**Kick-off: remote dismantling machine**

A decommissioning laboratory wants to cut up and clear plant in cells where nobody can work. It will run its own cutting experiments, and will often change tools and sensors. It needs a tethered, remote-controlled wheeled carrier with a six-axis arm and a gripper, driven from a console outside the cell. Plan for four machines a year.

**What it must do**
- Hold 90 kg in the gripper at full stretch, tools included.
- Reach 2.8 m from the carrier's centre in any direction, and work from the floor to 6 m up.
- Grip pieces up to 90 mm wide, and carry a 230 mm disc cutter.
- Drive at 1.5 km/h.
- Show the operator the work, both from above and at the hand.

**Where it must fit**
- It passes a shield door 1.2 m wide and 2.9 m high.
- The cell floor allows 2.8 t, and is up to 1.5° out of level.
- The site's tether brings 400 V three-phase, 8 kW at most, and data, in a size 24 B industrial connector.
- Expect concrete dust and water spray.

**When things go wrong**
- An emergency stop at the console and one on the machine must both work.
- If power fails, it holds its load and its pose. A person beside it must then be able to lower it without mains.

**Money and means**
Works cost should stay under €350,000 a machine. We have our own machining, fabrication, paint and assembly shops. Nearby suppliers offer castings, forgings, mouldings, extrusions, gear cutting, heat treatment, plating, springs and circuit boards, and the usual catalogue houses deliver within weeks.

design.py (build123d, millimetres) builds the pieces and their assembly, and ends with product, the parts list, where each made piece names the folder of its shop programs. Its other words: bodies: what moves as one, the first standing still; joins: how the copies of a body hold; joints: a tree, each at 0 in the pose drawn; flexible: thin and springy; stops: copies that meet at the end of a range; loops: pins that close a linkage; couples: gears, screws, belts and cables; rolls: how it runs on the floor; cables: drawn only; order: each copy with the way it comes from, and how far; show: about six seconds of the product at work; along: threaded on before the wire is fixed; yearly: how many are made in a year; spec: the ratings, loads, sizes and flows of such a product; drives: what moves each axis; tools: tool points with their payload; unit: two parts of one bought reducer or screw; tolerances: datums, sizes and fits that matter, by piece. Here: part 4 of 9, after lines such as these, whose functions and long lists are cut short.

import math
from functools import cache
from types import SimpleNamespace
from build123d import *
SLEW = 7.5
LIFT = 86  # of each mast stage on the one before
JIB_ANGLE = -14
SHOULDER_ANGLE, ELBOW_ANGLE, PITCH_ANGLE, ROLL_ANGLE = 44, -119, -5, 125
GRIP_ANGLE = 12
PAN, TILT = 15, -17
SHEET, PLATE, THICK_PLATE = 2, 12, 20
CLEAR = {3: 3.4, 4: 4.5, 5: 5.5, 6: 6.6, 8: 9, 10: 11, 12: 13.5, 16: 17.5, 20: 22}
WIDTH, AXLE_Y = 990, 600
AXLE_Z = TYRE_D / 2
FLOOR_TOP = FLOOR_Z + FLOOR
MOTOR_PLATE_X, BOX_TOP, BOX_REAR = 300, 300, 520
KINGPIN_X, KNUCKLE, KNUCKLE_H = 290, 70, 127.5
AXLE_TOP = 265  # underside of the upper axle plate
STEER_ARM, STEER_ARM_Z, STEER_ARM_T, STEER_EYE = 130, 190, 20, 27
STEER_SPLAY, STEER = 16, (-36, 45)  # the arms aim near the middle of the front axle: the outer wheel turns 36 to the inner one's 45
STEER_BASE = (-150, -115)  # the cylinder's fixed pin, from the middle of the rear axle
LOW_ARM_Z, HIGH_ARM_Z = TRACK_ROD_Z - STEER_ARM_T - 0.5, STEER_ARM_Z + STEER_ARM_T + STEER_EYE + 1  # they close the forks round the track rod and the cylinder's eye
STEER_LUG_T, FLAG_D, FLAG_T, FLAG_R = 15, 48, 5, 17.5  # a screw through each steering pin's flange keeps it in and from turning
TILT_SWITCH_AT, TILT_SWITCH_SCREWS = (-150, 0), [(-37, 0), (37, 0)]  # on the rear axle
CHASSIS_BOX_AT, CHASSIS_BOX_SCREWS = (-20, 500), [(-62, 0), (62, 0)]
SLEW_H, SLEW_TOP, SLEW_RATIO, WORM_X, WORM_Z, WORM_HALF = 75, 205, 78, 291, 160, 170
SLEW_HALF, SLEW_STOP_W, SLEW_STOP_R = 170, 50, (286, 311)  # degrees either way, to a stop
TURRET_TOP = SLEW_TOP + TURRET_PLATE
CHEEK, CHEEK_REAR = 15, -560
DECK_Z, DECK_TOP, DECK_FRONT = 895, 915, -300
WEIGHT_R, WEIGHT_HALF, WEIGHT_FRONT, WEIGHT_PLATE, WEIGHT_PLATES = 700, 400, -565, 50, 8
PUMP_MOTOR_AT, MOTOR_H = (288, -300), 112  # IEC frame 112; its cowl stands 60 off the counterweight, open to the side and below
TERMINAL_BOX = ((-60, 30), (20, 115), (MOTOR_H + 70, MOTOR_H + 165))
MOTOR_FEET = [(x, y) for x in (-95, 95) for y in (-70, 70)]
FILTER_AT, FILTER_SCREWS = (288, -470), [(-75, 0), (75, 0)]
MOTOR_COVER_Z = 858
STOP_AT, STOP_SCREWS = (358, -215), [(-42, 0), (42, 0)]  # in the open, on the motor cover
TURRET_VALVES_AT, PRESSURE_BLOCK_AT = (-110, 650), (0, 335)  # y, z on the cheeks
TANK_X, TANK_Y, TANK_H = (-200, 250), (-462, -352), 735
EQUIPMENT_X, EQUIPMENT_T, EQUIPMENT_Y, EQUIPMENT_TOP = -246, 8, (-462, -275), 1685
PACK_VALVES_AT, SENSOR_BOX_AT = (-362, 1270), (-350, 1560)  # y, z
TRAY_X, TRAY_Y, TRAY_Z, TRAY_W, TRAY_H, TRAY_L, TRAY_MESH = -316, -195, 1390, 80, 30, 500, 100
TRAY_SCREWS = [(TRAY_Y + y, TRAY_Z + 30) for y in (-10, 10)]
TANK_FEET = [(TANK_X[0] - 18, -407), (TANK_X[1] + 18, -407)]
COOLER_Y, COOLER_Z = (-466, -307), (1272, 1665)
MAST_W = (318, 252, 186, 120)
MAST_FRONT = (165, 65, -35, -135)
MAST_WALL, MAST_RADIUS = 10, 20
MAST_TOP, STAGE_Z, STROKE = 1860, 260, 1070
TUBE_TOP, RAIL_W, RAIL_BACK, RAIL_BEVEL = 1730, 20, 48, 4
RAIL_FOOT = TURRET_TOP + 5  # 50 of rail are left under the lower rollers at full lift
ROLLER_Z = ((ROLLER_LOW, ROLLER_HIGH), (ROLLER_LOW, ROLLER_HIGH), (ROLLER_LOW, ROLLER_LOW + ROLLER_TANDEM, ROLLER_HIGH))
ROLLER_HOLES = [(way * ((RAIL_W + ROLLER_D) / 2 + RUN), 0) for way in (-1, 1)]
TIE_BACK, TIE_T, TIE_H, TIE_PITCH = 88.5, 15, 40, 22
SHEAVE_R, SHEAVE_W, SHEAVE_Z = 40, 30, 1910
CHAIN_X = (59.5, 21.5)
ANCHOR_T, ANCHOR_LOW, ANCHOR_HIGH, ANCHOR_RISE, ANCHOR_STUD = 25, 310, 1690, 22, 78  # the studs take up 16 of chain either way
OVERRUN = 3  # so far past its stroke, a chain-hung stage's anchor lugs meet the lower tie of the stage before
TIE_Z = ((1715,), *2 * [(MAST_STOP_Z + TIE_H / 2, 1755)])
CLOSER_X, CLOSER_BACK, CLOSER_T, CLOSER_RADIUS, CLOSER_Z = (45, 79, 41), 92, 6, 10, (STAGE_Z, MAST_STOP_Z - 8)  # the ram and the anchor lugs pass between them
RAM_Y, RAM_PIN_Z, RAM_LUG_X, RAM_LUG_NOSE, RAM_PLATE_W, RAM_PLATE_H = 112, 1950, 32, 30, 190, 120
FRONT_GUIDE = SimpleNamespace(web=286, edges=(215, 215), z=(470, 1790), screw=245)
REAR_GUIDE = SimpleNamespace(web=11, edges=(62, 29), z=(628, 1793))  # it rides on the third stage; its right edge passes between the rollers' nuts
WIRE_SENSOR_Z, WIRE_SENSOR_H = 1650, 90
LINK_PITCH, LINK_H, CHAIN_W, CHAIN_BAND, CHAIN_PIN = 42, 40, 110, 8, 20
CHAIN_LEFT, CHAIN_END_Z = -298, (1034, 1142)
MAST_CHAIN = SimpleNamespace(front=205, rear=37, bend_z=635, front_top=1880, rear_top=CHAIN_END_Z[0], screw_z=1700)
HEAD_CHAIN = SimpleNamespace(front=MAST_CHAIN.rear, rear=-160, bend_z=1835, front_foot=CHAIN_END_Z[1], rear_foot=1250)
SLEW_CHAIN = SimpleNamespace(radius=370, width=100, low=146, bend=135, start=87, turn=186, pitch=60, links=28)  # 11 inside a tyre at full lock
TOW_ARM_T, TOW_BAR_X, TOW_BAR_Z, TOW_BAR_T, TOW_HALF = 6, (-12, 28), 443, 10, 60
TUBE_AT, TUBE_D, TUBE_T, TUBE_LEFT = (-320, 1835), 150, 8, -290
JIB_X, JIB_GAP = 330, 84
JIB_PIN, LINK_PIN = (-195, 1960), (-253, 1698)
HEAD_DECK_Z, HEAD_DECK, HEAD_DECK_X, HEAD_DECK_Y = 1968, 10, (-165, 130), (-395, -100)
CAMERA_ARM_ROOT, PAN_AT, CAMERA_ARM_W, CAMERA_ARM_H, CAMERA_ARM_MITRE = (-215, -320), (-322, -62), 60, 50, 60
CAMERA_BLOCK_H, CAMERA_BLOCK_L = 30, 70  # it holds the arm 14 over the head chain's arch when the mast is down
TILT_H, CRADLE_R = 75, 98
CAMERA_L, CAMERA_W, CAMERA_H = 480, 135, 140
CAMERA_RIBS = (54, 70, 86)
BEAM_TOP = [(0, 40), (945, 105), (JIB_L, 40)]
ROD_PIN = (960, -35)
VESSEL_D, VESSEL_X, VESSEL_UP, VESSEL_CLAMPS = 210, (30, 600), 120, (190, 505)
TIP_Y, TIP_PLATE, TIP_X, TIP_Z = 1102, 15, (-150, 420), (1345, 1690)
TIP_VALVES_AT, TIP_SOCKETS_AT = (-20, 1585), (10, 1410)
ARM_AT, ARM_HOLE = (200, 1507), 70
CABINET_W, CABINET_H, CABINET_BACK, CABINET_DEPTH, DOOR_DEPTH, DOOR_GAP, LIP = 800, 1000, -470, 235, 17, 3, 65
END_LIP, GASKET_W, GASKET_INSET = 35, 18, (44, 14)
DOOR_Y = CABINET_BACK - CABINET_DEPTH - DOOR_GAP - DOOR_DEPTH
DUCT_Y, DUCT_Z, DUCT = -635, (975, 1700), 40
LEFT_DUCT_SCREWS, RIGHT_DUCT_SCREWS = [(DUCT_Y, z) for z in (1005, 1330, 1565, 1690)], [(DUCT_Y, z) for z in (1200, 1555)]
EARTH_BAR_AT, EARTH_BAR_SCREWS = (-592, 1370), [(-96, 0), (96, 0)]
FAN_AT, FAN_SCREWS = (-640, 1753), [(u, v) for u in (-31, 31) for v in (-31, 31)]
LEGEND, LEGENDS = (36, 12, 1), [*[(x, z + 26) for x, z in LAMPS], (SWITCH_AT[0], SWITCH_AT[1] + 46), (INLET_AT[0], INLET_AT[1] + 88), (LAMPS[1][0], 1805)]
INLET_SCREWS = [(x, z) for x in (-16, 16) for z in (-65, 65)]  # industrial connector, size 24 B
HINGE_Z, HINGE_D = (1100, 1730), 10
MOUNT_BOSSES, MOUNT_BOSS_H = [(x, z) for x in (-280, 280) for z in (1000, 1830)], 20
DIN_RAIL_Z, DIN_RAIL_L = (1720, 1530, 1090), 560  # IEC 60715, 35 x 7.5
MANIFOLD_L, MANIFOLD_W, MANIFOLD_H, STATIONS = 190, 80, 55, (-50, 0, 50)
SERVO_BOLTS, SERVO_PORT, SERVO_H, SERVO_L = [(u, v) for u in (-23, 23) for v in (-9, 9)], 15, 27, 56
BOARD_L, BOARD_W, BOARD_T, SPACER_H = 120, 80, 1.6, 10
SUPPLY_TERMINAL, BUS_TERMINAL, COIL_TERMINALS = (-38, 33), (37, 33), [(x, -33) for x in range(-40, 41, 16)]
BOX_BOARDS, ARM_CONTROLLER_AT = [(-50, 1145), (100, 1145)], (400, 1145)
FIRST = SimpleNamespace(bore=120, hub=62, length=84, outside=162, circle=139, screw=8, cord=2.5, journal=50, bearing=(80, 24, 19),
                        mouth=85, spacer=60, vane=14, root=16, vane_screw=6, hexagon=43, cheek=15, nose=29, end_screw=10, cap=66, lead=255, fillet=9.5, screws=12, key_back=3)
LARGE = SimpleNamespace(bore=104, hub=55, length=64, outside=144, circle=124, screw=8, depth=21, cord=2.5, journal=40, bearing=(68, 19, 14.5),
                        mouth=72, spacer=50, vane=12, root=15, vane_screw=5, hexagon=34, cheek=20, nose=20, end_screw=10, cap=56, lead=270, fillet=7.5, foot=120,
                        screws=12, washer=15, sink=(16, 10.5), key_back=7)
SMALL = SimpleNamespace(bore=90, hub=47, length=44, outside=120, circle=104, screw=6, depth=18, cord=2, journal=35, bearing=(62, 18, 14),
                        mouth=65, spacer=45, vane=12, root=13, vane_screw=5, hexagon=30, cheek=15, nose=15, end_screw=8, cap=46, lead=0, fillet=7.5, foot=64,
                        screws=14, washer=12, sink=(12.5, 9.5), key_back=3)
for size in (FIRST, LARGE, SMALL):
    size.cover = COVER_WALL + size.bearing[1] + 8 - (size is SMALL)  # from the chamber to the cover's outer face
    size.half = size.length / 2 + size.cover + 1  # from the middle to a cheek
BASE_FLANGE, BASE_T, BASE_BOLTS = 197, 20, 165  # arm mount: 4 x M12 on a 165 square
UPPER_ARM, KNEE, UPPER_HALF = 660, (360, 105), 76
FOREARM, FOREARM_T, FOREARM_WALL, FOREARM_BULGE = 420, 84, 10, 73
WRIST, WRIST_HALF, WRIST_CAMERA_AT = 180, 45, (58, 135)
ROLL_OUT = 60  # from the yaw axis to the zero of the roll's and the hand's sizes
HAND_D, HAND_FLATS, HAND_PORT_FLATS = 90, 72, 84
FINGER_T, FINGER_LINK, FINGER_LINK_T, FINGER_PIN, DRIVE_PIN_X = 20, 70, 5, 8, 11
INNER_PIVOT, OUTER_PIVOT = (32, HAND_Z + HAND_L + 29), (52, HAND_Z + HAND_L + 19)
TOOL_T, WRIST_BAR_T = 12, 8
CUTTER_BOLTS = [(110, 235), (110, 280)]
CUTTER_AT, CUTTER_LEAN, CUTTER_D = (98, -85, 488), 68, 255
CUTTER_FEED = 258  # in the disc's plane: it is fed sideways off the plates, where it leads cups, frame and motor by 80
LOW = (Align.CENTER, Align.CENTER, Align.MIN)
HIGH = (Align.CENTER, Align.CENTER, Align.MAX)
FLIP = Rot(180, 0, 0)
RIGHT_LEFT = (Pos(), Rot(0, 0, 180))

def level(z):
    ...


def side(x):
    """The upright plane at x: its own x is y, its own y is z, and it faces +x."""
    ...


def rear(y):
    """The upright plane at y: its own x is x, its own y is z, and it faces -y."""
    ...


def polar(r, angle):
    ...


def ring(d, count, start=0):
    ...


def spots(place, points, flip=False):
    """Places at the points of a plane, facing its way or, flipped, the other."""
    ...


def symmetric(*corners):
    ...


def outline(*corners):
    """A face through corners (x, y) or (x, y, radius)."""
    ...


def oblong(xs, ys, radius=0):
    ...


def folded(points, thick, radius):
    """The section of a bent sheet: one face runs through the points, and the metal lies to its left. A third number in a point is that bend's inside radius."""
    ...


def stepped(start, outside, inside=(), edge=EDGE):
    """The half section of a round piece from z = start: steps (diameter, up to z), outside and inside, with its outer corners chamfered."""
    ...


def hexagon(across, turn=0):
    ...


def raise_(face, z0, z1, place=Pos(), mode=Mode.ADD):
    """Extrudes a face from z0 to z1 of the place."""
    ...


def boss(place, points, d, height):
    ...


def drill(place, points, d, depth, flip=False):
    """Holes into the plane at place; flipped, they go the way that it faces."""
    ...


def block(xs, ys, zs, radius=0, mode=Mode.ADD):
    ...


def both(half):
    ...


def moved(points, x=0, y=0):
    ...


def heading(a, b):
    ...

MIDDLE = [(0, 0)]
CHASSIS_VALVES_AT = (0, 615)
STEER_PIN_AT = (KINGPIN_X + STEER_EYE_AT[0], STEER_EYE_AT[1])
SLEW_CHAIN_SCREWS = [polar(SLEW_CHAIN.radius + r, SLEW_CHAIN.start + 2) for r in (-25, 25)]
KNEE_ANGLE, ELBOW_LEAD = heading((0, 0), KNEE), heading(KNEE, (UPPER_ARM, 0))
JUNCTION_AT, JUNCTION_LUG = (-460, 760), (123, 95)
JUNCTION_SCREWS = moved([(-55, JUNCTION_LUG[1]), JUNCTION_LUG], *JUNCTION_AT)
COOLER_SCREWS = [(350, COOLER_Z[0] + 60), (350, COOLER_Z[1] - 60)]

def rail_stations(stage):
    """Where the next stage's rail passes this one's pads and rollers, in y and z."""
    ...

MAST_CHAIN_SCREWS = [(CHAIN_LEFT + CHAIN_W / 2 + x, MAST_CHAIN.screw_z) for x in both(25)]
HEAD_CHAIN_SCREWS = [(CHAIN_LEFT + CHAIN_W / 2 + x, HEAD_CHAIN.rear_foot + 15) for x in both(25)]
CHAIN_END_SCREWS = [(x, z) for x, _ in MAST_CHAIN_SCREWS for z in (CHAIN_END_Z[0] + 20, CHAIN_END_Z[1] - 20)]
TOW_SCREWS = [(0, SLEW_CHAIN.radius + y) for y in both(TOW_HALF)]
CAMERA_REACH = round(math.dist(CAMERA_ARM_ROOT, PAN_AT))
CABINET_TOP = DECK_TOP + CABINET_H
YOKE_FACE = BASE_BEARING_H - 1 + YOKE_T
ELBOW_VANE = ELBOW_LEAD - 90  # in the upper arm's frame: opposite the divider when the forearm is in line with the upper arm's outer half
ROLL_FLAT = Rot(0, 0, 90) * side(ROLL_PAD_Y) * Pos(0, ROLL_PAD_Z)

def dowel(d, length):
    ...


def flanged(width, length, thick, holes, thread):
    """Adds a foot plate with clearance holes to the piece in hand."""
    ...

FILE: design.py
def make_pump_motor():
    """Frame 112 on feet, with bell housing and gear pump; the shaft lies along y."""
    axis = rear(0) * Pos(0, MOTOR_H) * FLIP
    with BuildPart() as part:
        revolve(axis * stepped(-205, [(205, -125), (190, 130), (200, 146), (140, 225), (85, 315)], edge=3), Axis((0, 0, MOTOR_H), (0, 1, 0)))
        for angle in range(-20, 201, 20):
            raise_(oblong((90, 106), both(2)), -120, 120, axis * Rot(0, 0, -angle))
        block(both(108), both(85), (0, 14), 6)
        block(both(55), both(85), (14, 40))
        block(*TERMINAL_BOX, 8)
        drill(level(14), MOTOR_FEET, 12, 14)
    return part.part


def make_oil_filter():
    with BuildPart() as part:
        revolve(stepped(0, [(90, 45), (120, 170), (40, 180)], edge=4))
        flanged(70, 172, 10, FILTER_SCREWS, 8)
    return part.part


TANK_STUDS = [(-407, z) for z in (1105, 1235, 1290, 1640)]


def make_oil_tank():
    """33 litres; z = 0 on the deck."""
    with BuildPart() as part:
        block(TANK_X, TANK_Y, (0, TANK_H), 10)
        block((TANK_X[0] + 3, TANK_X[1] - 12), (TANK_Y[0] + 3, TANK_Y[1] - 3), (3, TANK_H - 3), 7, Mode.SUBTRACT)
        block((TANK_X[0] - 32, TANK_X[1] + 32), (-437, -377), (0, 3), 8)
        boss(level(TANK_H), [(-140, -407)], 60, 40)
        drill(level(3), TANK_FEET, CLEAR[10], 3)
        drill(side(TANK_X[1]), moved(TANK_STUDS, y=-DECK_TOP), 6, 11)
    return part.part


def make_oil_cooler():
    x0, x1 = TANK_X[1], WEIGHT_HALF - 10
    with BuildPart() as part:
        block((x0, x1), COOLER_Y, (COOLER_Z[0] + 35, COOLER_Z[1] - 42), 3)
        block((x0, x0 + 4), (-440, -374), (COOLER_Z[0] + 5, COOLER_Z[1] - 12))
        for y in range(-425, -335, 14):  # the fan blows up through the core; the cover is open above and below
            block((x0 + 15, x1 - 30), (y, y + 10), COOLER_Z, mode=Mode.SUBTRACT)
        drill(side(x0 + 4), TANK_STUDS[2:], CLEAR[6], 4)
        drill(rear(COOLER_Y[1]), COOLER_SCREWS, 5, 12, flip=True)
    return part.part


def make_hand_pump():
    """z = 0 on the tank's end."""
    with BuildPart() as part:
        flanged(60, 156, 8, [(-65, 0), (65, 0)], 6)
        block(both(52), both(30), (8, 70), 6)
        block((-75, 52), (-112, -20), (40, 100), 10)
        block((-58, -15), (-97, -35), (40, 100), 8, Mode.SUBTRACT)
    return part.part


def make_vessel():
    (z0, z1), r = VESSEL_X, VESSEL_D / 2
    with BuildPart() as part:
        revolve(Plane.XZ * outline((0, z0 - 30), (22, z0 - 30), (22, z0), (r, z0 + 15, 70), (r, z1 - 15, 70), (30, z1), (30, z1 + 45), (20, z1 + 45), (20, z1 + 100), (0, z1 + 100)))
        revolve(Plane.XZ * outline((0, z0 + 9), (r - 9, z0 + 23, 61), (r - 9, z1 - 23, 61), (0, z1 - 9)), mode=Mode.SUBTRACT)
    return part.part


@cache
def make_bulkhead_union():
    """An elbow: its hose hangs straight down between the head and the cabinet."""
    with BuildPart() as part:
        revolve(stepped(-20, [(16, 0), (20, 33)], [(8, 27), (0, 33)]))
        extrude(hexagon(22), 10)
        boss(rear(-5), [(0, 22)], 16, 21)
        drill(rear(-26), [(0, 22)], 7, 26)
    return part.part


@cache
def make_chain_anchor():
    with BuildPart() as part:
        block(both(9), both(9), (0, 36), 2)
        boss(FLIP, MIDDLE, 12, ANCHOR_STUD)
    return part.part


def make_lifting_eye():
    with BuildPart() as part:
        revolve(stepped(-27, [(16, 0), (35, 10)]))
        with Locations(level(31) * Rot(0, 90, 0)):
            Torus(24.5, 7)
    return part.part

# ================================================================ bought units: cable chains
def u_joints(first, second, bend_z, ends, hangs):
    """The pins (y, z) of a chain with two upright legs and a half turn at bend_z."""
    way, radius = (1 if hangs else -1), abs(first - second) / 2
    turn = round(math.pi * radius / LINK_PITCH)
    legs = [range(int(abs(end - bend_z) // LINK_PITCH), 0, -1) for end in ends]
    bend = [((first + second) / 2 + x, bend_z - way * z) for x, z in (polar(radius, 180 * k / turn) for k in range(turn + 1))]
    return [(first, bend_z + way * k * LINK_PITCH) for k in legs[0]] + bend + [(second, bend_z + way * k * LINK_PITCH) for k in reversed(legs[1])]


MAST_CHAIN_PINS = u_joints(MAST_CHAIN.front, MAST_CHAIN.rear, MAST_CHAIN.bend_z, (MAST_CHAIN.front_top, MAST_CHAIN.rear_top), hangs=True)
HEAD_CHAIN_PINS = u_joints(HEAD_CHAIN.front, HEAD_CHAIN.rear, HEAD_CHAIN.bend_z, (HEAD_CHAIN.front_foot, HEAD_CHAIN.rear_foot + 30), hangs=False)


def flat_chain(pins, bracket, screws, face, flip):
    """Two bands of links with cross bars, drawn in y and z; z = 0 is its left face. bracket: y and z of its fixed end."""
    middles = [Pos((a[0] + b[0]) / 2, (a[1] + b[1]) / 2) * Rot(0, 0, heading(a, b)) for a, b in zip(pins, pins[1:])]
    with BuildSketch() as band:
        with Locations(*pins):
            Circle(LINK_H / 2 - 1)
        with Locations(*middles):
            Rectangle(LINK_PITCH - 16, LINK_H)
        add(oblong(*bracket))
    with BuildSketch() as bars:
        with Locations(*[m * Pos(0, y) for m in middles for y in both(LINK_H / 2 - 2.5)]):
            Rectangle(22, 4)
        add(oblong(*bracket))
    with BuildPart() as part:
        for z in (0, CHAIN_W - CHAIN_BAND):
            raise_(band.sketch, z, z + CHAIN_BAND)
        raise_(bars.sketch, CHAIN_BAND, CHAIN_W - CHAIN_BAND)
        drill(level(CHAIN_BAND - 2), pins, CHAIN_PIN, CHAIN_BAND - 2)
        drill(side(face), [(z, x - CHAIN_LEFT) for x, z in screws], 6, 10, flip)
    return part.part


MAST_CHAIN_FACE = FRONT_GUIDE.web - SHEET


def make_mast_chain():
    bracket = (MAST_CHAIN.front + LINK_H / 2 - 4, MAST_CHAIN_FACE), (MAST_CHAIN.screw_z - 12, MAST_CHAIN.screw_z + 12)
    return flat_chain(MAST_CHAIN_PINS, bracket, MAST_CHAIN_SCREWS, MAST_CHAIN_FACE, False)


HEAD_CHAIN_FACE = HEAD_CHAIN.rear - LINK_H / 2 - 2


def make_head_chain():
    return flat_chain(HEAD_CHAIN_PINS, ((HEAD_CHAIN_FACE, HEAD_CHAIN_FACE + 10), (HEAD_CHAIN.rear_foot, HEAD_CHAIN_PINS[-1][1] - 4)), HEAD_CHAIN_SCREWS, HEAD_CHAIN_FACE, True)


def make_chain_coupling():
    """The moving ends of both chains on the mast, back to back; the lines pass through it."""
    xs, back = (CHAIN_LEFT, CHAIN_LEFT + CHAIN_W), REAR_GUIDE.web + SHEET
    with BuildPart() as part:
        block(xs, (back, MAST_CHAIN.rear + LINK_H / 2), CHAIN_END_Z)
        block((xs[0] + CHAIN_BAND, xs[1] - CHAIN_BAND), (back + 11, MAST_CHAIN.rear + LINK_H / 2 - 4), CHAIN_END_Z, mode=Mode.SUBTRACT)
        drill(rear(back), CHAIN_END_SCREWS, 6, 11)
    return part.part


def slew_chain_place(run):
    """On the slew chain's middle line, so far from its fixed end: x runs along it, z points outward."""
    c = SLEW_CHAIN
    floor = math.radians(c.turn - c.start) * c.radius
    bent = min(max(run - floor, 0) / c.bend, math.pi)
    along = min(run, floor) + c.bend * math.sin(bent) - max(run - floor - math.pi * c.bend, 0)
    return Rot(0, 0, c.start + math.degrees(along / c.radius)) * side(c.radius) * Pos(0, c.low + c.bend * (1 - math.cos(bent))) * Rot(0, 0, math.degrees(bent))


SLEW_CHAIN_PINS = [slew_chain_place((k + 0.5) * SLEW_CHAIN.pitch) * level(SLEW_CHAIN.width / 2) for k in range(1, SLEW_CHAIN.links)]


def make_slew_chain_end():
    """It straddles the last link; the two pins between them are not drawn"""
    r, top = SLEW_CHAIN.radius, SLEW_CHAIN.low + 2 * SLEW_CHAIN.bend + LINK_H / 2
    with BuildPart() as part:
        block(both(20), (r - TOW_HALF - 6, r + TOW_HALF + 6), (top - LINK_H + 4, TOW_BAR_Z))
        block(both(20), (r - TOW_HALF + 6, r + TOW_HALF - 6), (top - LINK_H, top + 2), mode=Mode.SUBTRACT)
        drill(level(TOW_BAR_Z), TOW_SCREWS, 6, 18)
    return part.part


def make_slew_chain():
    half, long = SLEW_CHAIN.width / 2, SLEW_CHAIN.pitch / 2 + 9
    with BuildPart() as part:
        for k in range(SLEW_CHAIN.links):
            link = slew_chain_place((k + 0.5) * SLEW_CHAIN.pitch)
            for z in (-half, half - CHAIN_BAND):
                raise_(oblong(both(long), both(LINK_H / 2 - k % 2 * 0.5), 12), z, z + CHAIN_BAND, link)
            for y in both(LINK_H / 2 - 3)[k == 0:1 + (k > 0)]:
                raise_(oblong(both(20), (y - 2, y + 2)), 1 - half, half - 1, link)
        foot = Rot(0, 0, SLEW_CHAIN.start) * Pos(SLEW_CHAIN.radius, 0)
        raise_(oblong(both(half - 1), (0, 40)), FLOOR_TOP, SLEW_CHAIN.low - 12, foot)
        drill(level(SLEW_CHAIN.low - 12), SLEW_CHAIN_SCREWS, CLEAR[6], LINK_H)
        with Locations(*SLEW_CHAIN_PINS):
            Cylinder(CHAIN_PIN / 2, CHAIN_BAND - 2, align=HIGH, mode=Mode.SUBTRACT)
    return part.part


# ================================================================ bought units: electrics
def enclosure(length, width, height, holes):
    """A box on a foot plate."""
    with BuildPart() as part:
        block(both(length / 2), both(width / 2), (0, height), min(6, width / 4))
        flanged(min(width, 30), 2 * holes[1][0] + 14, 3, holes, 5)
    return part.part


def make_junction_box():
    """z = 0 on the inside of its cover; its front screw goes into a fixing lug."""
    u, v = JUNCTION_LUG
    with BuildPart() as part:
        block(both(72), both(115), (0, 85), 5)
        block((0, u + 12), (v - 12, v + 12), (0, 14), 5)
        drill(level(0), moved(JUNCTION_SCREWS, -JUNCTION_AT[0], -JUNCTION_AT[1]), 5, 12, flip=True)
    return part.part


def make_tip_socket_box():
    with BuildPart() as part:
        add(enclosure(200, 110, 110, [(-112, 0), (112, 0)]))
        with Locations(level(110)), GridLocations(40, 42, 4, 2):
            Cylinder(12, 14, align=LOW)
    return part.part


def make_head_socket_box():
    """It hangs under the head's deck. Two angled plugs lead their cables down, clear of the cabinet."""
    with BuildPart() as part:
        block(both(62), both(28), (0, 54), 4)
        boss(rear(-28), [(x, z) for x in (-38, 0, 38) for z in (14, 40)], 23, 14)
        boss(rear(-42), [(x, 14) for x in (0, 38)], 21, 26)
        boss(level(-10), [(x, -57) for x in (0, 38)], 16, 24)
        drill(level(54), [(-32, 0), (32, 0)], 5, 12)
    return part.part


def make_beacon():
    with BuildPart() as part:
        revolve(Plane.XZ * outline((0, -15), (5, -15), (5, 0), (28, 0), (28, 20), (45, 30), (45, 50, 6), (20, 75, 10), (20, 130, 8), (0, 130)))
    return part.part


@cache
def door_control(head, height, depth):
    """A lamp, switch or lock for a 22 mm hole; z = 0 on the door."""
    with BuildPart() as part:
        revolve(Plane.XZ * outline((0, -depth), (11, -depth), (11, 0), (head / 2, 0), (head / 2, height / 3), (head / 2 - 2, height / 3), (head / 2 - 3, height, min(height / 2, 8)), (0, height)))
    return part.part


def make_main_switch():
    with BuildPart() as part:
        add(door_control(64, 14, 45))
        block(both(7), both(28), (10, 32), 5)
    return part.part


@cache
def make_legend_plate():
    with BuildPart() as part:
        block(both(LEGEND[0] / 2), both(LEGEND[1] / 2), (0, LEGEND[2]), 1.5)
    return part.part


def make_door_gasket():
    """On the door's inner face, inside the hinges and the latch. It is 25 high, and drawn nearly as the shut door squeezes it."""
    x, z0, z1 = CABINET_W / 2 - GASKET_INSET[0], DECK_TOP + GASKET_INSET[1], CABINET_TOP - GASKET_INSET[1]
    heights = (-DOOR_DEPTH - DOOR_GAP - 1, -SHEET)
    with BuildPart() as part:
        block(both(x), (z0, z1), heights, GASKET_W + 5)
        block(both(x - GASKET_W), (z0 + GASKET_W, z1 - GASKET_W), heights, 5, Mode.SUBTRACT)
    return part.part


def make_door_lock():
    with BuildPart() as part:
        add(door_control(28, 9, 16))
        block(both(17), both(42), (0, 20), 9)
        boss(FLIP, MIDDLE, 8, 36)
    return part.part


@cache
def make_panel_nut():
    with BuildPart() as part:
        extrude(hexagon(27), 5)
        drill(level(5), MIDDLE, 22, 5)
    return part.part


@cache
def hinge_half(upper):
    """A weld-on hinge in the door's corner, along z: the lower half has the pin, and a cranked leaf that the door's flange swings past."""
    near = HINGE_D / 2 + 0.5
    lip = DOOR_GAP + DOOR_DEPTH - SHEET - near
    with BuildPart() as part:
        revolve(stepped(0.2, [(HINGE_D, 40)], edge=0) if upper else stepped(-40, [(HINGE_D, 0), (6, 25)], edge=0))
        if upper:
            block((0, 16), (-near, -3), (2, 38))
            drill(level(0), MIDDLE, 6.1, 26, flip=True)
        else:
            raise_(outline((0, -4), (20, -4), (20, lip), (14, lip), (14, 0), (0, 0)), -38, -2)
    return part.part


@cache
def gland(thread):
    """z = 0 on the wall's outer face; its seal is not drawn"""
    with BuildPart() as part:
        revolve(stepped(-10, [(thread, 0), (thread + 2, 12)]))
        extrude(hexagon(thread + 5), 5)
        drill(level(12), MIDDLE, thread - 5, 22)
    return part.part


@cache
def gland_nut(thread):
    with BuildPart() as part:
        extrude(hexagon(thread + 7), 6)
        drill(level(6), MIDDLE, thread, 6)
    return part.part


@cache
def grommet(hole, length):
    """z = 0 under its lip."""
    with BuildPart() as part:
        revolve(stepped(-length, [(hole, 0), (hole + 5, 3)], [(hole - 4, 3)], edge=0))
    return part.part


@cache
def make_cable_duct():
    """Slotted trunking, along y; z = 0 on the wall."""
    with BuildPart() as part:
        block(both(DUCT / 2), DUCT_Z, (0, 25))
        block(both(DUCT / 2 - 2), DUCT_Z, (2, 25), mode=Mode.SUBTRACT)
        with Locations(*[(0, z, 7) for z in range(DUCT_Z[0] + 25, DUCT_Z[1], 25)]):
            Box(DUCT, 6, 25, align=LOW, mode=Mode.SUBTRACT)
        drill(level(2), moved(LEFT_DUCT_SCREWS + RIGHT_DUCT_SCREWS, -DUCT_Y), CLEAR[5], 2)
    return part.part


def make_earth_bar():
    """It bridges the duct; z = 0 on the wall."""
    half = EARTH_BAR_SCREWS[1][0]
    with BuildPart() as part:
        raise_(folded(symmetric((half + 9, 0), (half - 14, 0), (half - 14, 30))[::-1], 2, 1), *both(10), rear(0))
        drill(level(2), EARTH_BAR_SCREWS, CLEAR[5], 2)
    return part.part


def make_cabinet_fan():
    """Carries the switchgear's heat to the cabinet's walls; z = 0 on the wall."""
    with BuildPart() as part:
        block(both(40), both(40), (8, 33), 5)
        boss(level(0), FAN_SCREWS, 12, 8)
        drill(level(33), ring(48, 7), 19, 25)
        drill(level(0), FAN_SCREWS, 5, 12, flip=True)
    return part.part


def make_cable_tray():
    """Welded wire mesh, along y; z = 0 on its post."""
    wire, half = 4, TRAY_W / 2
    with BuildPart() as part:
        for x, z in ((-half, TRAY_H - 3), (-half / 2, 4), (half / 2, 4), (half, TRAY_H - 3)):
            boss(rear(TRAY_L + 6), [(x, z)], wire, TRAY_L + 12)
        for y in range(0, TRAY_L + 1, TRAY_MESH):
            raise_(folded([(-half - 4, TRAY_H), (-half - 4, 5), (half + 4, 5), (half + 4, TRAY_H)], 3, 4), -y - 2, 2 - y, rear(0))
        block(both(half - 10), (12, 48), (0, 3))
        drill(level(3), moved(TRAY_SCREWS, -TRAY_Y, -TRAY_Z), CLEAR[5], 3)
    return part.part


def make_tether_inlet():
    """A flanged base, its gasket, and the plug's hood with a rim, a cable gland on top and a blank plug in its end."""
    top, gland_at = rear(60) * FLIP, [(0, -105)]
    with BuildPart() as part:
        block(both(22), both(72), (0, 8), 4)
        block(both(21.5), both(58), (8, 30), 5)
        block(both(20), both(56.5), (30, 32), 4)
        block(both(24.5), both(62), (32, 50), 8)
        block(both(22.5), both(60), (50, 135), 7)
        fillet(part.faces().sort_by(Axis.Z)[-1].edges(), 5)
        raise_(hexagon(44, 30), 0, 14, top * Pos(*gland_at[0]))
        boss(top, gland_at, 40, 34)
        raise_(hexagon(27, 30), 135, 149, Pos(0, -36))
        drill(level(0), INLET_SCREWS, 4, 8, flip=True)
    return part.part


@cache
def make_din_rail():
    hat = symmetric((17.5, 6.5), (13.5, 6.5), (13.5, 0))
    with BuildPart() as part:
        raise_(outline(*hat, *symmetric((17.5, 7.5), (12.5, 7.5), (12.5, 1))[::-1]), *both(DIN_RAIL_L / 2), side(0))
        drill(level(1), [(x, 0) for x in both(DIN_RAIL_L / 2 - 12)], CLEAR[5], 1)
    return part.part


@cache
def rail_device(width, height, depth):
    """Switchgear that snaps on a 35 mm rail, with a step for its terminals."""
    profile = symmetric((17.6, 7.5), (17.6, 6.4), (17, 6.4), (17.8, 2), (19, 2), (19, 14), (20.5, 14), (20.5, 4), (height / 2, 4), (height / 2, depth - 22), (22.5, depth - 22), (22.5, depth))
    with BuildPart() as part:
        raise_(outline(*profile), *both(width / 2), side(0))
    return part.part


@cache
def make_board_spacer():
    with BuildPart() as part:
        extrude(hexagon(5.5), SPACER_H)
        boss(FLIP, MIDDLE, 3, 6)
        drill(level(SPACER_H), MIDDLE, 3, 7)
    return part.part


def make_chassis_box():
    return enclosure(110, 50, 36, CHASSIS_BOX_SCREWS)


def make_stop_button():
    with BuildPart() as part:
        add(enclosure(68, 68, 50, STOP_SCREWS))
        revolve(stepped(50, [(24, 66), (40, 80)], edge=3))
    return part.part


def make_draw_wire_sensor():
    return enclosure(70, WIRE_SENSOR_H, 85, [(-45, 0), (45, 0)])


def make_tilt_sensor():
    return enclosure(32, 40, 7, [(-22, 0), (22, 0)])


def make_tilt_switch():
    return enclosure(60, 40, 30, TILT_SWITCH_SCREWS)


def make_head_box():
    return enclosure(136, 100, 80, [(-75, 0), (75, 0)])


def make_sensor_box():
    return enclosure(136, 110, 75, [(-75, 0), (75, 0)])


def make_arm_controller():
    return enclosure(248, 190, 240, [(-132, 0), (132, 0)])


def make_forearm_box():
    return enclosure(110, 64, 48, [(-62, 0), (62, 0)])


def make_hanger_eye():
    with BuildPart() as part:
        revolve(stepped(-PLATE, [(10, 0), (25, 8)]))
        with Locations(level(23) * Rot(0, 90, 0)):
            Torus(17.5, 5)
    return part.part


# ================================================================ bought units: camera and tool
PAN_POST = 20


def make_pan_base():
    with BuildPart() as part:
        revolve(stepped(0, [(46, PAN_POST), (30, PAN_POST + 12), (42, PAN_POST + 20)], edge=0))
        boss(FLIP, MIDDLE, 12, 20)
    return part.part


def make_pan_body():
    with BuildPart() as part:
        raise_(outline((-78, PAN_POST + 0.1, 14), (70, PAN_POST + 0.1, 14), (78, TILT_H, 30), (55, TILT_H + 52, 20), (-70, TILT_H + 52, 20)), *both(62), side(0))
        revolve(stepped(PAN_POST, [(30.1, PAN_POST + 11.9), (42.1, PAN_POST + 20.1)], edge=0), mode=Mode.SUBTRACT)
        boss(side(-72), [(0, TILT_H)], 30, 144)
    return part.part


CRADLE_BOLTS = [(0, -105), (0, 105)]


def make_tilt_cradle():
    with BuildPart() as part:
        for x in (-70, 62.1):
            raise_(outline((-28, -28, 26), (28, -28, 26), (45, CRADLE_R), (-45, CRADLE_R)), x, x + 7.9, side(0))
        block(both(70), both(45), (CRADLE_R, CRADLE_R + 5))
        block(both(35), both(118), (CRADLE_R, CRADLE_R + 5), 8)
        drill(side(70), MIDDLE, 30.1, 140)
        drill(level(CRADLE_R + 5), CRADLE_BOLTS, CLEAR[6], 5)
    return part.part


LAMP_SCREWS = [(-18, 0), (18, 0)]
LAMP_Y = CAMERA_L / 2 - 45


def make_camera():
    """A zoom camera in its housing, with a sun shield over the window; along y, on z = 0."""
    half, w, h = CAMERA_L / 2, CAMERA_W / 2, CAMERA_H
    with BuildPart() as part:
        raise_(outline(*symmetric((w - 25, 0, 8), (w, 40, 30), (w, h, 48))), -half, half - 25, rear(0))
        raise_(outline(*symmetric((w - 24, 2, 8), (w + 3, 40, 30), (w + 3, h + 3, 50))), half - 25, half, rear(0))
        raise_(outline(*symmetric((w - 30, 12, 8), (w - 6, 42, 24), (w - 6, h - 6, 42))), -half, 35 - half, rear(0), Mode.SUBTRACT)
        boss(rear(half - 35) * FLIP, [(0, -h / 2)], 70, 10)
        boss(rear(-half), [(-18, 28), (18, 28)], 20, 22)
        boss(rear(-half), symmetric((50, 46), (42, h - 28)), 10, 3)  # the end cap's screws
        for turn in RIGHT_LEFT:  # the ribs of the extruded case
            for z in CAMERA_RIBS:
                raise_(oblong((w - 3, w + 2), (z - 2.5, z + 2.5), 1.5), 25 - half, half - 25, turn * rear(0))
        drill(level(0), CRADLE_BOLTS, 6, 14, flip=True)
        drill(level(h), moved(LAMP_SCREWS, y=LAMP_Y), 5, 12)
    return part.part


def make_lamp():
    head = Pos(0, 35, 105) * Rot(-62, 0, 0)
    with BuildPart() as part:
        revolve(head * Plane.XZ.location * outline((0, -32), (38, -32, 16), (64, 2, 10), (64, 30), (57, 30), (55, 24), (0, 24)), Axis(head.position, Plane(head).z_dir))
        raise_(outline((-12, 3), (12, 3), (30, 60), (6, 80)), *both(8), side(0))
        flanged(30, 52, 4, LAMP_SCREWS, 5)
    return part.part


def make_wrist_camera():
    with BuildPart() as part:
        block(both(22), both(26), (0, 36), 5)
        boss(side(22), [(0, 18)], 30, 28)
        drill(level(0), [(0, -17), (0, 17)], 5, 12, flip=True)
    return part.part


@cache
def make_contact_pad():
    """A buffer at the frame's end, with no part in the cut. Its holder lies on a plate at y = 0; the cup looks along z."""
    with BuildPart() as part:
        block(both(13), (-24, 0), (-16, 20), 3)
        revolve(Pos(0, -12) * stepped(20, [(14, 50), (92, 62), (80, 96)], [(0, 68), (70, 96)], 2), Axis((0, -12, 0), (0, 0, 1)))
        drill(rear(0), MIDDLE, 8, 21, flip=True)
    return part.part


CUTTER = Pos(*CUTTER_AT) * Rot(0, 0, 12) * Rot(0, CUTTER_LEAN, 0)


def make_cutter_motor():
    face = -HAND_FLATS / 2 - TOOL_T
    with BuildPart() as part:
        block((78, 142), (face - 70, face), (205, 330), 12)
        neck = outline((90, 300), (90, 335), (28, 345, 10), (16, 385, 10), (62, 500), (22, 515), (-24, 385, 40), (0, 310, 30))
        raise_(neck, -CUTTER_AT[1] - 20, -CUTTER_AT[1] + 20, rear(0))
        boss(CUTTER * level(-75), MIDDLE, 70, 61)
        drill(rear(face), CUTTER_BOLTS, 6, 16, flip=True)
    return part.part


def make_cutter_guard():
    """The guard, open toward the work, with the disc in it"""
    with BuildPart() as part:
        revolve(stepped(-14, [(CUTTER_D, 16)], edge=5))
        raise_(oblong((60, CUTTER_D), both(CUTTER_D)), -14, 16, Rot(0, 0, CUTTER_FEED), Mode.SUBTRACT)
        boss(level(0), MIDDLE, CUTTER_D - 22, 3)
    return part.part


# ================================================================ where the links stand
CHASSIS = Pos()
TURRET = Rot(0, 0, SLEW)
STAGES = [TURRET * level(k * LIFT) for k in range(4)]
HEAD = STAGES[3]
FRONT_WHEELS = [Pos(0, AXLE_Y, AXLE_Z) * turn * side(0) for turn in RIGHT_LEFT]
REAR_WHEELS = [Pos(0, -AXLE_Y, AXLE_Z) * turn * side(0) for turn in RIGHT_LEFT]
KINGPINS = [Pos(x, -AXLE_Y) for x in (KINGPIN_X, -KINGPIN_X)]
TRACK_PINS = [Pos(x, STEER_PIN_AT[1] - AXLE_Y) for x in both(STEER_PIN_AT[0])[::-1]]
WORM = Location(Plane((WORM_X, 0, WORM_Z), x_dir=(-1, 0, 0), z_dir=(0, 1, 0)))  # on the right, clear of the slew chain

JIB_PLANE = HEAD * side(JIB_X)
JIB = JIB_PLANE * Pos(*JIB_PIN) * Rot(0, 0, JIB_ANGLE)
LINK = JIB_PLANE * Pos(*LINK_PIN) * Rot(0, 0, JIB_ANGLE)
BEAM_BACK = JIB * Pos(*BEAM_TOP[0]) * Rot(0, 0, heading(*BEAM_TOP[:2]))
VESSEL = BEAM_BACK * Location(Plane((0, VESSEL_UP, 0), x_dir=(0, 0, -1), z_dir=(1, 0, 0)))
ROD_PIN_AT = tuple((Pos(*JIB_PIN) * Rot(0, 0, JIB_ANGLE) * Pos(*ROD_PIN)).position)[:2]
JIB_RAM = JIB_PLANE * Pos(*LINK_PIN) * Rot(0, 0, heading(LINK_PIN, ROD_PIN_AT)) * side(0) * Rot(0, 0, 90)
STEER_BASE_PIN = Pos(STEER_BASE[0], STEER_BASE[1] - AXLE_Y)
STEER_RAM_Z = HIGH_ARM_Z - 0.5 - STEER_EYE / 2
STEER_RAM = STEER_BASE_PIN * level(STEER_RAM_Z) * Rot(0, 0, heading(STEER_BASE, STEER_PIN_AT)) * side(0) * Rot(0, 0, 90)
STEER_FLANGES = [STEER_BASE_PIN * level(HIGH_ARM_Z + STEER_LUG_T), TRACK_PINS[0] * level(HIGH_ARM_Z + STEER_ARM_T) * Rot(0, 0, STEER_SPLAY),
                 TRACK_PINS[1] * level(STEER_ARM_Z + STEER_ARM_T) * Rot(0, 0, -STEER_SPLAY)]
TILT_SWITCH = Pos(0, -AXLE_Y, AXLE_TOP + THICK_PLATE) * Pos(*TILT_SWITCH_AT)
LIFT_RAM = TURRET * Pos(0, RAM_Y, TURRET_TOP)
STOP = TURRET * Pos(*STOP_AT, MOTOR_COVER_Z) * Rot(0, 0, 90)
CHASSIS_BOX = Pos(*CHASSIS_BOX_AT, FLOOR_TOP)

BASE_MIDDLE = BASE_T + FIRST.half - 1
BASE = HEAD * Location(Plane((ARM_AT[0], TIP_Y + BASE_MIDDLE, ARM_AT[1]), x_dir=(0, 0, -1), z_dir=(0, 1, 0)))
SHOULDER_PLANE = HEAD * side(ARM_AT[0]) * Pos(TIP_Y + BASE_MIDDLE + FIRST.half + YOKE_FACE + LARGE.foot, ARM_AT[1])
SHOULDER = SHOULDER_PLANE * Rot(0, 0, 180)
UPPER = SHOULDER_PLANE * Rot(0, 0, SHOULDER_ANGLE)
ELBOW = UPPER * Pos(UPPER_ARM, 0) * Rot(0, 0, ELBOW_ANGLE)
PITCH = ELBOW * Pos(FOREARM, 0) * Rot(0, 0, 180)
PITCH_LINK = ELBOW * Pos(FOREARM, 0) * Rot(0, 0, PITCH_ANGLE)
YAW_LINK = PITCH_LINK * Pos(WRIST, 0) * Rot(90, 0, 0)
YAW = YAW_LINK * Rot(0, 0, 180)
ROLL = YAW_LINK * Rot(0, 90, 0) * level(ROLL_OUT)
HAND = ROLL * Rot(0, 0, ROLL_ANGLE)
FINGERS = [HAND * turn * rear(0) for turn in RIGHT_LEFT]
JAW_AT = (INNER_PIVOT[0] + FINGER_LINK * math.sin(math.radians(GRIP_ANGLE)), INNER_PIVOT[1] + FINGER_LINK * math.cos(math.radians(GRIP_ANGLE)))

CAMERA_ARM = HEAD * Pos(*CAMERA_ARM_ROOT, HEAD_DECK_Z + HEAD_DECK + CAMERA_BLOCK_H + CAMERA_ARM_H / 2) * Rot(0, 0, heading(CAMERA_ARM_ROOT, PAN_AT))
PAN_BASE = CAMERA_ARM * Pos(CAMERA_REACH, 0, CAMERA_ARM_H / 2)
PAN_BODY = PAN_BASE * Rot(0, 0, PAN - heading(CAMERA_ARM_ROOT, PAN_AT))
CRADLE = PAN_BODY * level(TILT_H) * Rot(TILT, 0, 0)
CAMERA = CRADLE * level(CRADLE_R + 5)
DOOR = TURRET * rear(DOOR_Y)
MOUNTING = TURRET * rear(CABINET_BACK - SHEET - MOUNT_BOSS_H - 3)

ANCHORS = [[STAGES[k] * Pos(x, y, z) * Rot(0, 0, turn) for x in both(CHAIN_X[k % 2])]
           for k, (y, z, turn) in enumerate([(MAST_FRONT[0] - MAST_WALL, ANCHOR_HIGH, 180), (MAST_FRONT[1] - MAST_WALL, ANCHOR_HIGH, 180), (MAST_FRONT[2], ANCHOR_LOW, 0), (MAST_FRONT[3], ANCHOR_LOW, 0)])]
SHEAVES = [STAGES[k] * side(0) * Pos(MAST_FRONT[k] - MAST_WALL / 2, SHEAVE_Z) for k in (1, 2)]
RAM_PIN = STAGES[1] * side(0) * Pos(RAM_Y, RAM_PIN_Z)
CHASSIS_VALVES = Pos(*CHASSIS_VALVES_AT, BOX_TOP)
TURRET_VALVES = TURRET * side(-MAST_W[0] / 2 - CHEEK) * Pos(*TURRET_VALVES_AT) * Rot(0, 180, 0)
PRESSURE_BLOCK = TURRET * side(MAST_W[0] / 2 + CHEEK) * Pos(*PRESSURE_BLOCK_AT) * Rot(0, 0, 90)
PACK_VALVES = TURRET * side(EQUIPMENT_X) * Pos(*PACK_VALVES_AT) * FLIP * Rot(0, 0, 90)
TRAY = TURRET * side(TRAY_X) * Pos(TRAY_Y, TRAY_Z) * Rot(0, 180, 0)
TIP_BACK = HEAD * rear(TIP_Y - TIP_PLATE)
TIP_VALVES = TIP_BACK * Pos(*TIP_VALVES_AT)
TIP_SHELF = HEAD * level(TIP_Z[1] + PLATE)
BASE_SHAFT = BASE * Rot(0, 0, 270)
FIRST_ENDS = [BASE * level(FIRST.half + FIRST.nose), BASE * FLIP * level(FIRST.half + FIRST.cheek)]
ELBOW_SHAFT = UPPER * Pos(UPPER_ARM, 0) * Rot(0, 0, ELBOW_VANE)
WEB = UPPER * Rot(0, 0, KNEE_ANGLE)
BASE_PAD, SHOULDER_PAD, ELBOW_PAD = (unit * Rot(0, 0, 90) * side(size.outside / 2) for unit, size in ((BASE, FIRST), (SHOULDER, LARGE), (ELBOW, LARGE)))
PITCH_PAD, YAW_PAD = (unit * side(SMALL.foot) for unit in (PITCH, YAW))
ROLL_PAD = ROLL * ROLL_FLAT
HINGE_INSET = SHEET + HINGE_D / 2 + 0.5
HINGES = [TURRET * Pos(HINGE_INSET - CABINET_W / 2, DOOR_Y + HINGE_INSET, z) for z in HINGE_Z]
LEFT_WALL, RIGHT_WALL = (TURRET * side(x) for x in both(CABINET_W / 2))


def finger_link(finger, pivot):
    return FINGERS[finger] * Pos(*pivot) * Rot(0, 0, -GRIP_ANGLE)


def ends(place, z):
    """The two places at z to either side of a place, each facing outward."""
    return [place * level(z), place * FLIP * level(z)]


def on(places, points, flip=False):
    return [at for place in places for at in spots(place, points, flip)]


def pads(stage):
    """On the outside of a channel's walls, facing inward: right, then left."""
    x = MAST_W[stage] / 2
    return spots(STAGES[stage] * side(x), rail_stations(stage), flip=True) + spots(STAGES[stage] * side(-x), rail_stations(stage))


def rollers(stage):
    return on([pad * level(MAST_WALL) for pad in pads(stage)], ROLLER_HOLES)


def rails(stage):
    return [STAGES[stage] * Pos(0, MAST_FRONT[stage] - RAIL_BACK, RAIL_FOOT) * turn * Pos((MAST_W[stage] + RAIL_W) / 2, 0) for turn in RIGHT_LEFT]


def closers(stage):
    return [STAGES[stage] * level(sum(CLOSER_Z) / 2) * Rot(0, turn, 0) for turn in (0, 180)]


def ties(stage):
    return [STAGES[stage] * Pos(0, MAST_FRONT[stage] - TIE_BACK, z) for z in TIE_Z[stage]]


def stations(manifold):
    return spots(manifold * level(MANIFOLD_H), [(u, 0) for u in STATIONS])


def driven(places, d, length, sunk=0):
    """Dowels driven in from these places."""
    return [at * level(-length - sunk) * dowel(d, length) for at in places]


def flanks(place, y, points):
    """Screw places (x, z) on two faces at y to either side, each facing outward."""
    return spots(place * rear(-y), points) + spots(place * rear(y), points, flip=True)


# ================================================================ the product's terms
S355, S235, DC01, C45, ALLOY_STEEL = "structural steel S355", "mild steel S235", "steel DC01", "steel C45", "alloy steel 42CrMo4"
STAINLESS, ALUMINIUM, HARD_ALUMINIUM = "stainless steel 304", "aluminium 6061-T6", "aluminium 7075-T6"
WEAR_STEEL = "wear steel 450 HB"
TITANIUM = "titanium grade 2"
MAROON, YELLOW, PALE_YELLOW, CREAM = "#4a1d2e paint", "#cf9f10 paint", "#d6b53a paint", "#c4c6b0 paint"
BLACK, ARM_BLACK, DARK, GREY, GUIDE_GREY, CABINET_GREY = "#17171a paint", "#222226 paint", "#34343a paint", "#6c6d72 paint", "#8f8c8e paint", "#b9b7a6 paint"
STEEL, ZINC, RUBBER = "ground steel", "zinc steel", "black rubber"
PITCHES = {3: 0.5, 4: 0.7, 5: 0.8, 6: 1, 8: 1.25, 10: 1.5, 12: 1.75, 16: 2, 20: 2.5}


def point(place, *at):
    return [round(v, 3) for v in (place * Pos(*at)).position]


def way(place, axis="+z"):
    sign = 1 if axis[0] == "+" else -1
    return [round(sign * v, 6) for v in getattr(Plane(place), axis[1] + "_dir")]


def made(folder, material, finish, **more):
    return {"folder": folder, "material": material, "finish": finish, **more}


def unit(name, material, finish, grams, threads=()):
    return {"bought": name, "material": material, "finish": finish, "grams": grams, **({"threads": threads} if threads else {})}


def male(d, z0, z1, pitch=None):
    return {"male": True, "d": d, "pitch": pitch or PITCHES[d], "from": [0, 0, z0], "to": [0, 0, z1]}


def tapped(place, points, d, depth, flip=False, pitch=None):
    return [{"male": False, "d": d, "pitch": pitch or PITCHES[d], "from": point(at, 0, 0, 0), "to": point(at, 0, 0, -depth)} for at in spots(place, points, flip)]


def copies(piece, first, last):
    return [f"{piece}-{k}" for k in range(first, last + 1)]


def joined(how, one, *others):
    return [[one, other, how] for other in others]


def put(names, place=None, axis="+z", travel=0, **more):
    return {"put": names, **({"from": way(place, axis), "travel": travel} if place else {}), **more}

def moves(place, *steps):
    return [[round(length * v, 3) for v in way(place, axis)] for axis, length in steps]


def fit_guides(stage):
    """The rollers go in from inside the channel; pads, shims, plates and nuts from outside."""
    steps, count = [], len(ROLLER_Z[stage])
    for k, (inward, outward) in enumerate((("-x", "+x"), ("+x", "-x"))):
        before = sum(2 * len(levels) for levels in ROLLER_Z[:stage]) + k * count
        first, last = 2 * before + 1, 2 * (before + count)
        steps += [put([f"Roller stud-{n}", f"Guide roller-{n}"], TURRET, inward, 45) for n in range(first, last + 1)]
        steps += [put(copies(piece, before + 1, before + count), TURRET, outward, 40) for piece in ("Guide pad", "Pad shim", "Roller plate")]
        steps.append(put(copies("Roller nut", first, last), TURRET, outward, 25))
    return steps


def fit_anchors(stage):
    first = 2 * stage + 1
    return [*[step for n in (first, first + 1) for step in (
                {"group": f"anchor {n}", "steps": [put([f"Chain anchor-{n}"]), put([f"Thin nut M12-{n}"], CHASSIS, "-z", 70)]}, put([f"@anchor {n}"], CHASSIS, "+z", 65))],
            put(copies("Lock nut M12", first, first + 1), CHASSIS, "-z", 35)]


def screw_tie(tie):
    first = 4 * tie + 1
    return [put(copies("Sunk screw M8x25", first, first + 1), TURRET, "+x", 35), put(copies("Sunk screw M8x25", first + 2, first + 3), TURRET, "-x", 35)]


def fit_divider_seal(name, divider, size):
    return put([name], path=moves(divider, ("-x", (size.bore - size.hub) / 2 + 1), ("+z", size.length + 20)))


def joint(name, kind, on_body, moving, place, limits=None, axis="+z", **more):
    return {"name": name, "type": kind, "on": on_body, "moves": moving, "at": point(place, 0, 0, 0), "axis": way(place, axis), **({"range": list(limits)} if limits else {}), **more}


def loop(first, second, place, **more):
    return {"between": [first, second], "at": point(place, 0, 0, 0), "axis": way(place), **more}


def drive(name, fixed, moving, rated, peak, speed, brake=True):
    return {"joint": name, "by": [fixed, moving], "rated": rated, "peak": peak, "speed": speed, "brake": brake}


def cable(d, finish, *stretches):
    """stretches: (body, place, points in that place); the cable runs smoothly through them all."""
    through = [(body, (place * Pos(*p)).position) for body, place, *points in stretches for p in points]
    chords = [b - a for (_, a), (_, b) in zip(through, through[1:])]
    ways = [(a / a.dot(a) + b / b.dot(b)).normalized() for a, b in zip(chords, chords[1:])]
    first, last = (chord * (2 * chord.dot(near) / chord.dot(chord)) - near for chord, near in ((chords[0], ways[0]), (chords[-1], ways[-1])))
    return {"d": d, "finish": finish, "through": [[body, [round(v, 1) for v in at], [round(v, 3) for v in w]] for (body, at), w in zip(through, [first, *ways, last])]}


MAST_RANGE = (-LIFT, STROKE - LIFT)
STAGE_RANGE = (-LIFT, STROKE + OVERRUN - LIFT)
SLEW_RANGE = (-SLEW_HALF - SLEW, SLEW_HALF - SLEW)
SIDES = ("right", "left")
MAST_BODIES = ("turret", "second stage", "third stage", "head")
ROLLERS = [(MAST_BODIES[stage], at) for stage in range(3) for at in rollers(stage)]
GREY_SHEATH, WHITE_SHEATH, EARTH = "#8d8f94 plastic", "#d8d8dc plastic", "#7fa32a plastic"
CHAIN_LANES = (-31, -14, 0, 11, 24)  # of the lines that lie side by side in a cable chain


def leaf_chain(stage, x):
    """From one stage over the next one's sheave to the foot of the one after; the links are not drawn"""
    y, top = MAST_FRONT[stage + 1] - MAST_WALL / 2, ANCHOR_T + ANCHOR_RISE + 36
    over = [(stage + 1, *polar(SHEAVE_R + 0.5, angle), SHEAVE_Z, angle) for angle in range(0, 181, 45)]
    run = [(stage, SHEAVE_R, top, ANCHOR_HIGH, 0), *over, (stage + 2, -SHEAVE_R, top, ANCHOR_LOW, 180)]
    return {"d": 12, "finish": "blackened steel", "through": [[MAST_BODIES[k], point(STAGES[k], x, y + u, z + v), way(TURRET * Rot(angle, 0, 0))] for k, u, v, z, angle in run]}


def through_slew_chain(lane):
    """In at its upper end and out at the lower, both of which face to the right."""
    runs = [SLEW_CHAIN.pitch * k for k in range(SLEW_CHAIN.links + 1, -2, -1)]
    return [("turret" if k == 0 else "chassis", slew_chain_place(run), (0, 0, CHAIN_LANES[lane])) for k, run in enumerate(runs)]


def up_the_mast(lane):
    """Up behind the front cover, down and up again in the mast chain, and over the head chain."""
    x, rise, mast, head = CHAIN_LEFT + CHAIN_W / 2 + CHAIN_LANES[lane], -55 - CHAIN_LANES[lane], MAST_CHAIN, HEAD_CHAIN
    arch = (rise - x) / 2

    def turn(chain, way):
        return [(x, (chain.front + chain.rear) / 2 + y, chain.bend_z + way * z) for y, z in (polar((chain.front - chain.rear) / 2, angle) for angle in range(0, 181, 45))]
    foot = [(rise, 268, 490), (rise, 268, 600)]
    top = [(rise, 268, 1800), (rise, 268, 1900), (x + arch, 236, 1900 + arch), (x, mast.front, 1900), (x, mast.front, 1820), (x, mast.front, mast.bend_z + 60)]
    return [("turret", TURRET, *foot, *top, *turn(mast, -1), (x, mast.rear, mast.bend_z + 60), (x, mast.rear, mast.rear_top - 80)),
            ("head", HEAD, (x, head.front, head.bend_z - 70), *turn(head, 1), (x, head.rear, head.bend_z - 70), (x, head.rear, head.rear_foot + 80), (x, head.rear, head.rear_foot),
             *[(x + 35 + 35 * u, head.rear - 65 - 65 * u, head.rear_foot - 15 - 70 * v) for u, v in (polar(1, angle) for angle in range(135, -1, -45))],
             (x + 70, head.rear - 130, head.rear_foot + 90), (x + 70, head.rear - 130, TUBE_AT[1] - 240))]


def board_lead(d, body, place, board, terminal, *onward):
    """From a board's terminal out over its edge, and on."""
    (x, y), out = moved([terminal], *board)[0], math.copysign(1, terminal[1])
    return cable(d, GREY_SHEATH, (body, place, (x, y, SPACER_H + BOARD_T), (x, y + 22 * out, SPACER_H + 20)), *onward)


def cabinet_leads(board):
    """Its 24 V from the safety relay, its bus from the controller, and a pair for each coil down to the terminals."""
    x, z = board
    start = ("turret", MOUNTING)
    coils = [(terminal, 0.9 * (x + terminal[0]) + math.copysign(25, x + terminal[0])) for terminal in COIL_TERMINALS]
    return [board_lead(5, *start, board, SUPPLY_TERMINAL, (*start, (0.7 * x - 85, z + 95, 60 + x / 15), (x / 15 - 208, DIN_RAIL_Z[1] - 90, 75), (x / 15 - 215, DIN_RAIL_Z[1] - 50, 78))),
            board_lead(5, *start, board, BUS_TERMINAL, (*start, (0.7 * x + 10, z + 100, 42), (x / 3 - 30, DIN_RAIL_Z[1] - 55, 45))),
            *[board_lead(4, *start, board, terminal, (*start, (u, DIN_RAIL_Z[2] + 80, 28), (u, DIN_RAIL_Z[2] + 26, 15))) for terminal, u in coils]]


def tip_leads(k, ends):
    """Its 24 V and bus from the arm controller, and a pair for each coil down through the shelf to the given ends."""
    (x, y), start, wall = BOX_BOARDS[k], ("tip", TIP_SHELF), ARM_CONTROLLER_AT[0] - 124
    feeds = [board_lead(5, *start, (x, y), terminal, (*start, (x + terminal[0] + 45, y + 75, height), (wall - 60, y + 55, height), (wall, y + 45, height)))
             for terminal, height in ((SUPPLY_TERMINAL, 100 - 30 * k), (BUS_TERMINAL, 85 - 30 * k))]
    lanes = ring(8 + 10 * k, len(ends), 30 * k)
    return feeds + [board_lead(3, *start, (x, y), terminal, (*start, (x + terminal[0] + 12, y - 78, 48), (180 + u, 1052 + v, 46 + u), (199 + u, 1052 + v, 12), (199 + u, 1050 + v, -22)), ("tip", HEAD, *end))
                    for terminal, (u, v), end in zip(COIL_TERMINALS, lanes, ends)]


def pressure_leads(body, pad):
    bend = [(SERVO_L / 2 + 19 + u, 0, 23.5 + v) for u, v in (polar(9.5, angle) for angle in range(-90, 91, 45))]
    return [cable(2, RUBBER, (body, pad * turn, *bend, (39, 0, 33), (14, 0, 33))) for turn in RIGHT_LEFT]


def sensor_leads(body, housing, pad, size):
    """From the resolver out through its cover, and from both pressure sensors, to the connector on the valve."""
    hole, rim = housing * FLIP * Rot(0, 0, size.lead) * side(0) * Pos(0, size.half - 6), size.outside / 2
    arch = [(0, -50, 12), (0, -38, 26), (0, -26, 30)] if size is SMALL else [(18 * (size is FIRST), 18 - size.half, 30), (0, -32, 36)]
    return [cable(2.5, RUBBER, (body, hole, (0, 0, size.mouth / 2), (0, 0, rim - 8), (0, 0, rim + 2)), (body, pad, *arch, (0, -14, 32))),
            *pressure_leads(body, pad)]
